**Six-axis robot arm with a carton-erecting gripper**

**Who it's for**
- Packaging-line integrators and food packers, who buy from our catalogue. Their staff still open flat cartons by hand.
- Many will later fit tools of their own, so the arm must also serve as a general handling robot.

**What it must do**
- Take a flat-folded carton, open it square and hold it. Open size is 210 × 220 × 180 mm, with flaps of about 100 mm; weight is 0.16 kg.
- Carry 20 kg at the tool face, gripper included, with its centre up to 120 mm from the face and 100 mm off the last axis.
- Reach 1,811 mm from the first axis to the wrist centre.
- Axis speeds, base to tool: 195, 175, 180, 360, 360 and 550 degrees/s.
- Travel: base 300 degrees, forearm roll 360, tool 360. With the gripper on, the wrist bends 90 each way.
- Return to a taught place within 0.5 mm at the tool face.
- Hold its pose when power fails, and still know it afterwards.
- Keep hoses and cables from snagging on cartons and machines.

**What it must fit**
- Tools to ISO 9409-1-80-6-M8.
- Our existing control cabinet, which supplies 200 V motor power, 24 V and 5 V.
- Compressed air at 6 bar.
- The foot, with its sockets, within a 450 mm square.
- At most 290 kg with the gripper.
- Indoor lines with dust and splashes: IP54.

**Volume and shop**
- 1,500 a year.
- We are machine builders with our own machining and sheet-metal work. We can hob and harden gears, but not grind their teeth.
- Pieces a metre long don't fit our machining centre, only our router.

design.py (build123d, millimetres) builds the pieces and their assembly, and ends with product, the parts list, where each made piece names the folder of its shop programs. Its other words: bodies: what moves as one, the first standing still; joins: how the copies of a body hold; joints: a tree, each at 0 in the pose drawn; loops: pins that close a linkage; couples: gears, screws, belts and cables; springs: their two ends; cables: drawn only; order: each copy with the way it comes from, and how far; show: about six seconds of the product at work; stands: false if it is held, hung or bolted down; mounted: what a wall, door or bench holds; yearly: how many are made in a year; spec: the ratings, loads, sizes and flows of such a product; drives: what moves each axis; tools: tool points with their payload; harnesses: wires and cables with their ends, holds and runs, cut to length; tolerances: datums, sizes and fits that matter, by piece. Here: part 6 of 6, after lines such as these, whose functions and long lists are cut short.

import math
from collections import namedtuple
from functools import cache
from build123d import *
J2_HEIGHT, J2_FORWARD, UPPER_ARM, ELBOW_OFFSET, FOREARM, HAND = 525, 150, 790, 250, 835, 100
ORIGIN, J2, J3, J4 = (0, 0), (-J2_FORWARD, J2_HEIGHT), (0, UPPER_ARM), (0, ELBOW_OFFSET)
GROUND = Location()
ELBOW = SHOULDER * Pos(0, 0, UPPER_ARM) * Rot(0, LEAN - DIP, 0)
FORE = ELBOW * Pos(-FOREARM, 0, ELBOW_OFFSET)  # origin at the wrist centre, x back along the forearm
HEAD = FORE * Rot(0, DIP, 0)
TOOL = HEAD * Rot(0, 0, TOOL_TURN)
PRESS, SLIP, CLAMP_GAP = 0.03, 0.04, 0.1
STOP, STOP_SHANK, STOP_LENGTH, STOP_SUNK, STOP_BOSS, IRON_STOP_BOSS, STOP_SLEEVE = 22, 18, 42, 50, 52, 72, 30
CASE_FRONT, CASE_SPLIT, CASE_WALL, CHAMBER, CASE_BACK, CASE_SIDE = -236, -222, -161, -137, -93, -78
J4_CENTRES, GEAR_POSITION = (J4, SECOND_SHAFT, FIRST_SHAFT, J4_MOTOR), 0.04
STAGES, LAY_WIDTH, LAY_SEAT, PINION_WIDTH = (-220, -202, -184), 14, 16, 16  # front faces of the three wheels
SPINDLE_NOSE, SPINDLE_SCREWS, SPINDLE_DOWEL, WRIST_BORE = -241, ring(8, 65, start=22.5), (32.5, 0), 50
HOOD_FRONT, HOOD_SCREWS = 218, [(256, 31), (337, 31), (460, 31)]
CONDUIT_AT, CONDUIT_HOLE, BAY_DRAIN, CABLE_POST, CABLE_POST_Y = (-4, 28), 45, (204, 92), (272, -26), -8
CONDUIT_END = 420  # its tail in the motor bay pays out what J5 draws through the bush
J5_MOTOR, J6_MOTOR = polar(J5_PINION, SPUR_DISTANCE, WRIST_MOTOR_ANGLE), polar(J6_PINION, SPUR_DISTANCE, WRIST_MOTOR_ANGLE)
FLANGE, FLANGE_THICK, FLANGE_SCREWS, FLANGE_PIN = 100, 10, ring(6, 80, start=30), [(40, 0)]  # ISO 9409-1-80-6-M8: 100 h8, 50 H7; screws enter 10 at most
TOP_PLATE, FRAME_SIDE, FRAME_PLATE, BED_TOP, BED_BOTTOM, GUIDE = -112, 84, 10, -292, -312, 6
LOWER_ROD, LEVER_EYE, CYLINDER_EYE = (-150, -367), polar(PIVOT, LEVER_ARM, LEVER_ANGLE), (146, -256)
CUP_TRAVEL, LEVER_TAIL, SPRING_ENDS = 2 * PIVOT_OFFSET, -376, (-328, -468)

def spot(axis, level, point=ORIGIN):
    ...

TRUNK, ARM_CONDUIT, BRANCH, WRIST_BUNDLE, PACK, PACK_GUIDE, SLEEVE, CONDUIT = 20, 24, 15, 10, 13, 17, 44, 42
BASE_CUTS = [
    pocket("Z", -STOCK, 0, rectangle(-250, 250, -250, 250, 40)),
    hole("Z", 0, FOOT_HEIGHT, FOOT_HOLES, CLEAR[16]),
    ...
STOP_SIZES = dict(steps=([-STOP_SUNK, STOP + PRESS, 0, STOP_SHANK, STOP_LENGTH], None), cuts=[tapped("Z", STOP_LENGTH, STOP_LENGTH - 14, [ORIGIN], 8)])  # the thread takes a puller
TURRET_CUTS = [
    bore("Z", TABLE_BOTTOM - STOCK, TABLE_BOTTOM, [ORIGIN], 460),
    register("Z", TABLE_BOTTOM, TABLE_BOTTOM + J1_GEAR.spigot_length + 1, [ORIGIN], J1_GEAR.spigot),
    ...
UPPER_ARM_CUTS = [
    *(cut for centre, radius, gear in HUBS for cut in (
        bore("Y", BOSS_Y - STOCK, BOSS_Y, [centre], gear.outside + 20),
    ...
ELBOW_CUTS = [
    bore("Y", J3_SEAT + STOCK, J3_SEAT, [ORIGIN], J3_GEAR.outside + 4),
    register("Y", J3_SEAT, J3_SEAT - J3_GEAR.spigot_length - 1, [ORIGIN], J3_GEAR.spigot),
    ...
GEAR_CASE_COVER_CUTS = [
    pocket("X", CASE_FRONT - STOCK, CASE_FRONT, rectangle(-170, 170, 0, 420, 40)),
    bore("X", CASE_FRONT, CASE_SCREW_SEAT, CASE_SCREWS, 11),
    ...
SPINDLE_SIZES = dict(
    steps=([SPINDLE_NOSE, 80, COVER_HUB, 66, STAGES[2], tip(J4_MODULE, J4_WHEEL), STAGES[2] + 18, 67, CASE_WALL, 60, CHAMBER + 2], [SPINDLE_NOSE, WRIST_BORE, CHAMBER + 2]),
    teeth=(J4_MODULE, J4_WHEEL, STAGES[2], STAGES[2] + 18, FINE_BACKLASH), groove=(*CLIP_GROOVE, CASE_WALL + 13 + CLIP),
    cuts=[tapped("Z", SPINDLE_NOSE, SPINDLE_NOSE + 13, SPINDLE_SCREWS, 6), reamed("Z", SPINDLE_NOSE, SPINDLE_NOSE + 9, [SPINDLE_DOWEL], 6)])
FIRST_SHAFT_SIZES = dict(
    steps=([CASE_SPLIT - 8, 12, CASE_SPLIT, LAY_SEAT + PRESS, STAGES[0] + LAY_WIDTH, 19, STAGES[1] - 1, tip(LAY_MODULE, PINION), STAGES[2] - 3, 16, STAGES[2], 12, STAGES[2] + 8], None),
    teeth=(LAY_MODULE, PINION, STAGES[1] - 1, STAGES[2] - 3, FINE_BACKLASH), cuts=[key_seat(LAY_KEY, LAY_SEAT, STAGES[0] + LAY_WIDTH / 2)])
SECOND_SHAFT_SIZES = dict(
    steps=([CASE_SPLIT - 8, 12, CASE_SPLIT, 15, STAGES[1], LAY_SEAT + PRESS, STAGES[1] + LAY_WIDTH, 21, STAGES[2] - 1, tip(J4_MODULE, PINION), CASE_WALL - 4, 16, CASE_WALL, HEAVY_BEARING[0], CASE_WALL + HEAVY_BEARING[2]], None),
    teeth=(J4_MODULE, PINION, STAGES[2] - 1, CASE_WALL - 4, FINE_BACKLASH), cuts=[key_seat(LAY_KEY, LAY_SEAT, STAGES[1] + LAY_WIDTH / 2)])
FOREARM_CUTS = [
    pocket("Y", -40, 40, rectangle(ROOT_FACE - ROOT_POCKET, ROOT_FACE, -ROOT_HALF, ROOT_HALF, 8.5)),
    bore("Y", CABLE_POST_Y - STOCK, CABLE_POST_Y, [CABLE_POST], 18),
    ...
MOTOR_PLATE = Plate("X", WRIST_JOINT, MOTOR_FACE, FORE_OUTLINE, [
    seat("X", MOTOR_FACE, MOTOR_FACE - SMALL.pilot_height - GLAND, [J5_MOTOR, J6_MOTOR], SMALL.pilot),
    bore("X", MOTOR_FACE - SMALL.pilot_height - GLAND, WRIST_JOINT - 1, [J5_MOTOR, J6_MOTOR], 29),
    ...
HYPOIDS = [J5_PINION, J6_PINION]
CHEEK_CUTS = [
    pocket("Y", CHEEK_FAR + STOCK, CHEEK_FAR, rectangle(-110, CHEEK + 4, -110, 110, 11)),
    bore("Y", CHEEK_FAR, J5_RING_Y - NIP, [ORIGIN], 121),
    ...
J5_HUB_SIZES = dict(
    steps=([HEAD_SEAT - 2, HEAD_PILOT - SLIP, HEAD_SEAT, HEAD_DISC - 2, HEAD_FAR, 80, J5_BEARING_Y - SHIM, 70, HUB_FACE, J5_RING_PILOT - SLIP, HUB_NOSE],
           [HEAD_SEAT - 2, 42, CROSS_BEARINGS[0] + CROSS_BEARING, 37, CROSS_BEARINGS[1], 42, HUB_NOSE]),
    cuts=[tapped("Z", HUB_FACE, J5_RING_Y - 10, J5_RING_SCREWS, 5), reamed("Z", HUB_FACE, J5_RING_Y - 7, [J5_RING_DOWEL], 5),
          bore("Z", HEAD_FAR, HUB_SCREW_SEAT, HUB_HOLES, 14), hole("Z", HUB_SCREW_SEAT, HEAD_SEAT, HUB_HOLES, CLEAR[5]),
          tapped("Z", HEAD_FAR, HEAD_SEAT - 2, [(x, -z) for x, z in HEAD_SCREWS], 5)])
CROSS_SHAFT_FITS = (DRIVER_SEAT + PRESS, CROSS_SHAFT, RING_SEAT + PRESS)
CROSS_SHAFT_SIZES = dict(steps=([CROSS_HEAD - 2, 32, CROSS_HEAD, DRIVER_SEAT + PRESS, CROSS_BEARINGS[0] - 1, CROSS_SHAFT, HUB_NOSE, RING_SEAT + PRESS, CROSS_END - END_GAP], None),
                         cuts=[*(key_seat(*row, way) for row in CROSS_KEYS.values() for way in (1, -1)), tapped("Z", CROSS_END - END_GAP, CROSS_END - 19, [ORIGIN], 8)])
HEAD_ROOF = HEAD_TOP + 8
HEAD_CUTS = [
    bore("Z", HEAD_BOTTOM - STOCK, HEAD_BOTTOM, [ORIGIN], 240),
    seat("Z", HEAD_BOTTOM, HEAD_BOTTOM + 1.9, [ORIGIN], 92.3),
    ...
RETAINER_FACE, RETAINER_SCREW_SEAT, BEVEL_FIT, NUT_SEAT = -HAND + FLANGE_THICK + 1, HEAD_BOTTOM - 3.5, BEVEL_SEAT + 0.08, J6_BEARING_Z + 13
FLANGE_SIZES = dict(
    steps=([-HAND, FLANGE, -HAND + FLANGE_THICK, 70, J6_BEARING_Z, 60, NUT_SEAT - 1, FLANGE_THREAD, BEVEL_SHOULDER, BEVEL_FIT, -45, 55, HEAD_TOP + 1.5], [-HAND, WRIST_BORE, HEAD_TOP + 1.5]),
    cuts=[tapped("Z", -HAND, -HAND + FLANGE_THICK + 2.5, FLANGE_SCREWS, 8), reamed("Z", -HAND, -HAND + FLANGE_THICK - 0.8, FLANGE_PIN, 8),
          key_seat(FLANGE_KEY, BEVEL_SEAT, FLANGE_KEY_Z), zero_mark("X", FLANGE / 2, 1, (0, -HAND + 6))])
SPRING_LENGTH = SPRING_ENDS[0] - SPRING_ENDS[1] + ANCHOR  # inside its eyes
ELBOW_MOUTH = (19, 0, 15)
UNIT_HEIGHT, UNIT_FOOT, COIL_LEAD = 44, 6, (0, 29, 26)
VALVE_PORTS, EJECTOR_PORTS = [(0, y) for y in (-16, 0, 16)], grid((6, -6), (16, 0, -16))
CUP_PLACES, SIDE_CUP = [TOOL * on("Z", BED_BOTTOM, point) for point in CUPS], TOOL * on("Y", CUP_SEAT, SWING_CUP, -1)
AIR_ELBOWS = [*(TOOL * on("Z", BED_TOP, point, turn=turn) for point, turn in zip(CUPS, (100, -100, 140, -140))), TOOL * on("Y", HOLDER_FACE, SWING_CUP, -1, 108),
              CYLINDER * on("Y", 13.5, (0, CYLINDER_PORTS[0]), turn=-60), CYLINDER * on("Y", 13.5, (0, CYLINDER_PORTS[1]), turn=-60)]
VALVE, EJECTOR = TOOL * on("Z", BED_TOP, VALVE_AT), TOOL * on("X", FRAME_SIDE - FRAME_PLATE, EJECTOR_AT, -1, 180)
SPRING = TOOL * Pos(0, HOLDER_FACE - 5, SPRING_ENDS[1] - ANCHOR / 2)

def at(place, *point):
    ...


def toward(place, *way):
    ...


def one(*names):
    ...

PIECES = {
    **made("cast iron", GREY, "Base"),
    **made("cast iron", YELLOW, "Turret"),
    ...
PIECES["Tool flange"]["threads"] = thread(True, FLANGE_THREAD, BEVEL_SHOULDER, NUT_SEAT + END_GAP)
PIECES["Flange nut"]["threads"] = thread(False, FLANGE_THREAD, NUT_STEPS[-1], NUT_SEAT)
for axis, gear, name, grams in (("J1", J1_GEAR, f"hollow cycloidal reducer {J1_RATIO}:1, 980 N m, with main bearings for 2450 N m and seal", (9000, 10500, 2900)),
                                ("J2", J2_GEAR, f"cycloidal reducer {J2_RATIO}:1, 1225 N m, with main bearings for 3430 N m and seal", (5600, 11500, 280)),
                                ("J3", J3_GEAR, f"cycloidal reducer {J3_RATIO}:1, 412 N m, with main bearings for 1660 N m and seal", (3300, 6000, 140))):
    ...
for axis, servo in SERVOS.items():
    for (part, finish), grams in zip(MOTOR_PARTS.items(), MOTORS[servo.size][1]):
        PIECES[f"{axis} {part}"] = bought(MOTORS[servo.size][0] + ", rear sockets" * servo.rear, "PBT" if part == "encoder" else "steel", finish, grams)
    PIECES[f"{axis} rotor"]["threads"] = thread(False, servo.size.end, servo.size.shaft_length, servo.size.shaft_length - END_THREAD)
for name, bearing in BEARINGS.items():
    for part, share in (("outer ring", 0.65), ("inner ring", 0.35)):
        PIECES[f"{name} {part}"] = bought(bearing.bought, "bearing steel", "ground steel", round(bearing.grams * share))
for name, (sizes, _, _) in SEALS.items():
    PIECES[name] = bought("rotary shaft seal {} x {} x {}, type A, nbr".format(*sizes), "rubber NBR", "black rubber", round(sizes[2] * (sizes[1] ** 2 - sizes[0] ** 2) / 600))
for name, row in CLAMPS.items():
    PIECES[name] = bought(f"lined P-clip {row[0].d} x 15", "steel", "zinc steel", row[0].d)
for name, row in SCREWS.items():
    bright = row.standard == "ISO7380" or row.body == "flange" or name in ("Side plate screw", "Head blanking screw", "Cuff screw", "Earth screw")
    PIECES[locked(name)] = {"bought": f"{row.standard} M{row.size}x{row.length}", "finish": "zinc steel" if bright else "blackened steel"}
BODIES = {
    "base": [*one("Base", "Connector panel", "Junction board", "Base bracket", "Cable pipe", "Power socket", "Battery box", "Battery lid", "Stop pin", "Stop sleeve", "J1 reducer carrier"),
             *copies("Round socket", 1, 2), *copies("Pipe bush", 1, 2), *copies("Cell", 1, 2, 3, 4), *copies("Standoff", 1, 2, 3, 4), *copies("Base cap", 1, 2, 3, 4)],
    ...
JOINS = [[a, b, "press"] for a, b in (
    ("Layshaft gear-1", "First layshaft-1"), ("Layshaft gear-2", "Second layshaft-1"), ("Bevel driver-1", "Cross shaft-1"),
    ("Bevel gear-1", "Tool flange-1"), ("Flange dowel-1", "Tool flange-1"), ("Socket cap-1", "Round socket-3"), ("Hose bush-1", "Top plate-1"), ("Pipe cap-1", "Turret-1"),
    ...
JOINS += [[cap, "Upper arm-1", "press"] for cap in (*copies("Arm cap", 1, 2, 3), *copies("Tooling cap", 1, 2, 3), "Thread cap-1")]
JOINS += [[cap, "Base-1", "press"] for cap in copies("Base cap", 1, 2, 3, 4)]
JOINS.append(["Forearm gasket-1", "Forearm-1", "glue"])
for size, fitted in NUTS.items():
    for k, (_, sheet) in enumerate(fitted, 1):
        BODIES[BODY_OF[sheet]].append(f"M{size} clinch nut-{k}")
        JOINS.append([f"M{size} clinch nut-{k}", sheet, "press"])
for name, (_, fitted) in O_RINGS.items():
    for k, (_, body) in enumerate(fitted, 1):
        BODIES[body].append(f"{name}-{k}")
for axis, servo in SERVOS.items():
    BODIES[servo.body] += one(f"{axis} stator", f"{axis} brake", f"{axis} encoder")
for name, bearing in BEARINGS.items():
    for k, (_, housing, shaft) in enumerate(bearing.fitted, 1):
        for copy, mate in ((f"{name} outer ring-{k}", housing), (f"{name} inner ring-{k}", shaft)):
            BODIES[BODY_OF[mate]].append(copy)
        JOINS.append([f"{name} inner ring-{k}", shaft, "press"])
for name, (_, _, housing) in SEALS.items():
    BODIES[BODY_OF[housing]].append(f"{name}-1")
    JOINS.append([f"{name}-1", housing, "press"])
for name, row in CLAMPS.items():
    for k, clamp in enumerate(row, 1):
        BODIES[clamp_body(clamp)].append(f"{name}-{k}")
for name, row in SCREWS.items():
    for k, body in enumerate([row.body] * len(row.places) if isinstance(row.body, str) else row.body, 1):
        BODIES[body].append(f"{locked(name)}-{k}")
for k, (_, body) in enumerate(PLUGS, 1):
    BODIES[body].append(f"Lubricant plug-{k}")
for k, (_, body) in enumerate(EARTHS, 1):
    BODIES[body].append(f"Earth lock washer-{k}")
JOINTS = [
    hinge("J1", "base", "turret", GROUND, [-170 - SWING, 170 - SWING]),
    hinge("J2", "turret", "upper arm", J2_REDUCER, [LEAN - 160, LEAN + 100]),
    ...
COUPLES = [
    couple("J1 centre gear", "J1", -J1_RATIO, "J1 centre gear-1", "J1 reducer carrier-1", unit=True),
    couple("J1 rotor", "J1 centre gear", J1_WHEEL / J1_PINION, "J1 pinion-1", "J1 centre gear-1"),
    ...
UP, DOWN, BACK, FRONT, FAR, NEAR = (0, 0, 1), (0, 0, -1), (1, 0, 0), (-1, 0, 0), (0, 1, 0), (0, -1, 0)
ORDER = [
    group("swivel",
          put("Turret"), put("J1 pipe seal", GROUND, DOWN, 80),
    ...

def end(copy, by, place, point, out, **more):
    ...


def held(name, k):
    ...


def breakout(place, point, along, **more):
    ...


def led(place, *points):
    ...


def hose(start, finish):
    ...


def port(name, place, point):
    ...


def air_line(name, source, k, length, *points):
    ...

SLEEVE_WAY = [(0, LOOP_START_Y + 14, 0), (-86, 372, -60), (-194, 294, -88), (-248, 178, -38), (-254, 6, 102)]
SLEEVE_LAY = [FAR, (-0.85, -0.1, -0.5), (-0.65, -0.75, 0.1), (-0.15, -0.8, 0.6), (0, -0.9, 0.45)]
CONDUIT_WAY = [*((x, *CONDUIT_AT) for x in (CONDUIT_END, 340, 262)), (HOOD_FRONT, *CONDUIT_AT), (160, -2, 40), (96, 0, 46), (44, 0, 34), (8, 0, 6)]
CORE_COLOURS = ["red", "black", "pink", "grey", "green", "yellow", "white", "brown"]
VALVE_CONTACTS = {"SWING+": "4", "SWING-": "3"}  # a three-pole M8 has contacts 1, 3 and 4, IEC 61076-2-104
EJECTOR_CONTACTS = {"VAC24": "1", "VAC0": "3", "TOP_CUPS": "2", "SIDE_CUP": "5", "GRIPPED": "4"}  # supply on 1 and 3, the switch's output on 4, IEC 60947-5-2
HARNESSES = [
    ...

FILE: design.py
    {"name": "Dress pack", "after": "Carton guide-2",
     "ends": {"supply": {"by": "open", "at": [-150, 190, 12], "out": list(UP)}, "valve": port("Valve", VALVE, VALVE_PORTS[1]), "ejector": port("Ejector", EJECTOR, EJECTOR_PORTS[0]),
              "valve coil": end("Valve-1", "M8 3", VALVE, COIL_LEAD, FAR, keyed="straight"), "ejector coil": end("Ejector-1", "M8 5", EJECTOR, COIL_LEAD, FAR, exit=toward(TOOL, *FAR), keyed="angled")},
     "holds": {**{f"hose {k}": held("Hose clamp", k) for k in range(1, 6)},
               "outlet": breakout(TOOL, (0, 0, (TOP_PLATE - HAND) / 2), UP, by="Hose bush-1"), "hand": breakout(TOOL, (0, 0, -126), UP)},
     "runs": [{"via": ["supply", 150, "hose 1", 935, *led(GROUND, (-100, 176, 232), (0, 180, 246), (170, 150, 246), (268, 105, 305), (210, 105, 392)),
                       "hose 2", 540, *led(GROUND, (-30, 170, 382), (-80, 255, 470), (-130, 250, 560)), "hose 3", 222, "hose 4", 227,
                       # The pack slides and turns in the rear grommet: the arch behind the elbow pays out what the wrist takes, and shares the twist of J4 and J6
                       "hose 5", 1580, *led(ELBOW, (90, 215, 20), (190, 190, 110), (165, 90, 160), (40, 15, 215), (CASE_BACK + 20, *J4), (CASE_BACK - 10, *J4)),
                       *led(FORE, (640, 6, 10), (500, -8, 20), *CONDUIT_WAY), *led(HEAD, (0, 0, HEAD_ROOF)), "outlet"], "cover": "white spiral"},
              ["outlet", 20, "hand"], ["hand", 64, "ejector"], ["hand", 160, *led(TOOL, (-8, -20, -180), (30, -16, -215)), "valve"],
              ["hand", 195, *led(TOOL, (10, 40, -190), (34, 80, -244)), "valve coil"], ["hand", 125, *led(TOOL, (8, 18, -156), (36, 38, -146)), "ejector coil"]],
     "cables": [hose("supply", "valve"), hose("supply", "ejector"),
                *({"kind": f"{size} robot cable", "d": d, "from": "supply", "to": f"{name} coil", "cores": [[net, str(first + k), nets[net], CORE_COLOURS[k - 1], 0.12] for k, net in enumerate(nets, 1)]}
                  for name, size, d, first, nets in (("valve", "2x0.14", 3, 0, VALVE_CONTACTS), ("ejector", "5x0.08", 3.5, 2, EJECTOR_CONTACTS)))]},
    air_line("Cup line 1", port("Ejector", EJECTOR, EJECTOR_PORTS[1]), 1, 175, (-30, -8, -200), (-58, -16, -250)),
    air_line("Cup line 2", port("Ejector", EJECTOR, EJECTOR_PORTS[4]), 2, 180, (-30, 8, -200), (-62, 16, -250)),
    air_line("Cup line 3", port("Ejector", EJECTOR, EJECTOR_PORTS[2]), 3, 135, (6, -22, -208), (22, -40, -246)),
    air_line("Cup line 4", port("Ejector", EJECTOR, EJECTOR_PORTS[5]), 4, 125, (6, 22, -208), (22, 40, -246)),
    air_line("Swing cup line", port("Ejector", EJECTOR, EJECTOR_PORTS[3]), 5, 450, (-18, -24, -176), (-34, -125, -230), (-34, -160, -320), (-24, -160, -420)),
    air_line("Closing line", port("Valve", VALVE, VALVE_PORTS[2]), 6, 140, (44, 40, -222), (44, 90, -222)),
    air_line("Opening line", port("Valve", VALVE, VALVE_PORTS[0]), 7, 185, (52, -40, -218), (36, -66, -226)),
]


def registers(cuts, centres=(), band=0.025):
    """Large bearing seats are held to H7, registers about as closely to their drawn size, and pin holes to their places; so are the seats on these centres of meshing gears."""
    features = []
    for cut in cuts:
        for point in cut.points:
            place = {"at": list(spot(cut.axis, (cut.top + cut.floor) / 2, point)), "d": cut.d}
            if cut.kind == "seat" and cut.axis == "X" and point in centres:
                features.append({**place, "size": "H7", "position": GEAR_POSITION})
            elif cut.kind == "seat" and cut.d >= 100:
                features.append({**place, "size": [-band, band] if cut.d % 1 else "H7"})
            elif cut.kind == "cup seat":
                features.append({**place, "size": [-0.007, 0.006]})  # 24 R6
            elif cut.kind == "reamed" and cut.d == 6:
                features.append({**place, "size": "H7", "position": 0.045})
    return {"general": "ISO 2768-mK", "features": features}


def journals(sizes, *diameters, fits=()):
    """Ground bearing and gear seats."""
    steps = sizes["steps"][0]
    return {"general": "ISO 2768-fH", "features": [{"at": [0, 0, (a + b) / 2], "d": d, "size": [0, 0.009 if d < 20 else 0.015], "ra": 0.4}  # k5, whose lower limit lies 0.002 higher
                                                   for a, d, b in zip(steps[::2], steps[1::2], steps[2::2]) if d in diameters] + list(fits)}


product = {
    "name": "Six-axis industrial robot arm with carton gripper",
    "yearly": 1500,
    "pieces": PIECES, "bodies": BODIES, "joins": JOINS, "joints": JOINTS, "couples": COUPLES, "order": ORDER, "harnesses": HARNESSES,

    "cables": [{"d": CONDUIT - 1, "finish": "black rubber", "through": [*(["forearm", at(FORE, *point), toward(FORE, *FRONT)] for point in ((CONDUIT_END, *CONDUIT_AT), (HOOD_FRONT - 2, *CONDUIT_AT), (130, 0, 38))),
                                                                      ["wrist head", at(HEAD, 0, 0, HEAD_ROOF), toward(HEAD, *DOWN)]]},
               {"d": SLEEVE, "finish": "#6c6c66 fabric", "through": [["elbow" if k else "upper arm", at(ELBOW, *point), toward(ELBOW, *way)] for k, (point, way) in enumerate(zip(SLEEVE_WAY, SLEEVE_LAY))]}],
    "loops": [{"between": ["piston", "swing plate"], "at": at(TOOL, 0, *LEVER_EYE), "axis": toward(TOOL, *BACK)}],
    "springs": [{"copy": "Cup spring-1", "from": ["swing plate", at(SPRING, 0, 0, SPRING_LENGTH)], "to": ["cup slide", at(SPRING)]}],
    # J3 and J6 are rated by their reducers, the others by motor, ratio and efficiency
    "drives": [*({"joint": axis, "by": one(f"{axis} stator", f"{axis} rotor"), "rated": rated, "peak": peak, "speed": speed, "brake": True, **({"with": "J5"} if axis == "J6" else {})}
                 for axis, rated, peak, speed in (("J1", 950, 1800, 195), ("J2", 1100, 2500, 175), ("J3", 412, 900, 180), ("J4", 90, 200, 360), ("J5", 65, 150, 360), ("J6", 30, 60, 550))),
               {"joint": "swing", "by": one("Cylinder barrel", "Cylinder rod"), "rated": 4, "peak": 5, "speed": 180}],
    "tools": [{"on": "Tool flange-1", "at": at(TOOL, 0, 0, -HAND), "payload_kg": 20}],
    # The upper arm's registers only centre the carriers, which are 0.08 smaller; the screws carry the load
    "tolerances": {"Base": registers(BASE_CUTS), "Turret": registers(TURRET_CUTS), "Upper arm": registers(UPPER_ARM_CUTS, band=0.05), "Elbow housing": registers(ELBOW_CUTS, J4_CENTRES),
                   "Gear case cover": registers(GEAR_CASE_COVER_CUTS, J4_CENTRES), "Wrist head": registers(HEAD_CUTS),
                   "Forearm": registers(FOREARM_CUTS), "Motor plate": registers(MOTOR_PLATE.cuts, (J5_MOTOR, J6_MOTOR)), "Wrist cheek": registers(CHEEK_CUTS, HYPOIDS),
                   "J4 spindle": journals(SPINDLE_SIZES, 80, 60), "First layshaft": journals(FIRST_SHAFT_SIZES, 12, LAY_SEAT + PRESS), "Second layshaft": journals(SECOND_SHAFT_SIZES, 12, LAY_SEAT + PRESS),
                   "J5 hub": journals(J5_HUB_SIZES, 70), "Cross shaft": journals(CROSS_SHAFT_SIZES, *CROSS_SHAFT_FITS), "Stop pin": journals(STOP_SIZES, STOP + PRESS),
                   "Tool flange": journals(FLANGE_SIZES, 60, BEVEL_FIT, fits=[{"at": [0, 0, -HAND + FLANGE_THICK / 2], "d": d, "size": fit} for d, fit in ((FLANGE, "h8"), (WRIST_BORE, "H7"))])},
    "stands": False, "mounted": ["Base-1"],
    "show": [{"move": {"J2": 22, "J3": -12, "J5": -10}, "seconds": 0.9}, {"move": {"J1": 172, "J6": 90}, "seconds": 1.5},
             {"move": {"J2": -14, "J3": 10, "J5": 4}, "seconds": 0.8}, {"move": {"swing": 90, "cup slide": CUP_TRAVEL}, "seconds": 0.6}, {"move": {"J2": 14, "J3": 6, "J5": -20, "swing": 0, "cup slide": 0}, "seconds": 0.8},
             {"move": {"J1": 60, "J4": 70, "J5": 30, "J6": -60}, "seconds": 1.2}, {"move": {"J1": 0, "J2": 0, "J3": 0, "J4": 0, "J5": 0, "J6": 0}, "seconds": 1.2}],
    "spec": {"grams": 257000, "watts": 1000,
             "ip": 54,
             "flows": [{"of": "air", "bar": 0.6, "in": at(CUP_PLACES[0], 0, 0, -11), "out": at(AIR_ELBOWS[0], ELBOW_MOUTH[0] - 1, 0, ELBOW_MOUTH[2]), "bore": 3}]},  # a vacuum of 0.6 bar
}
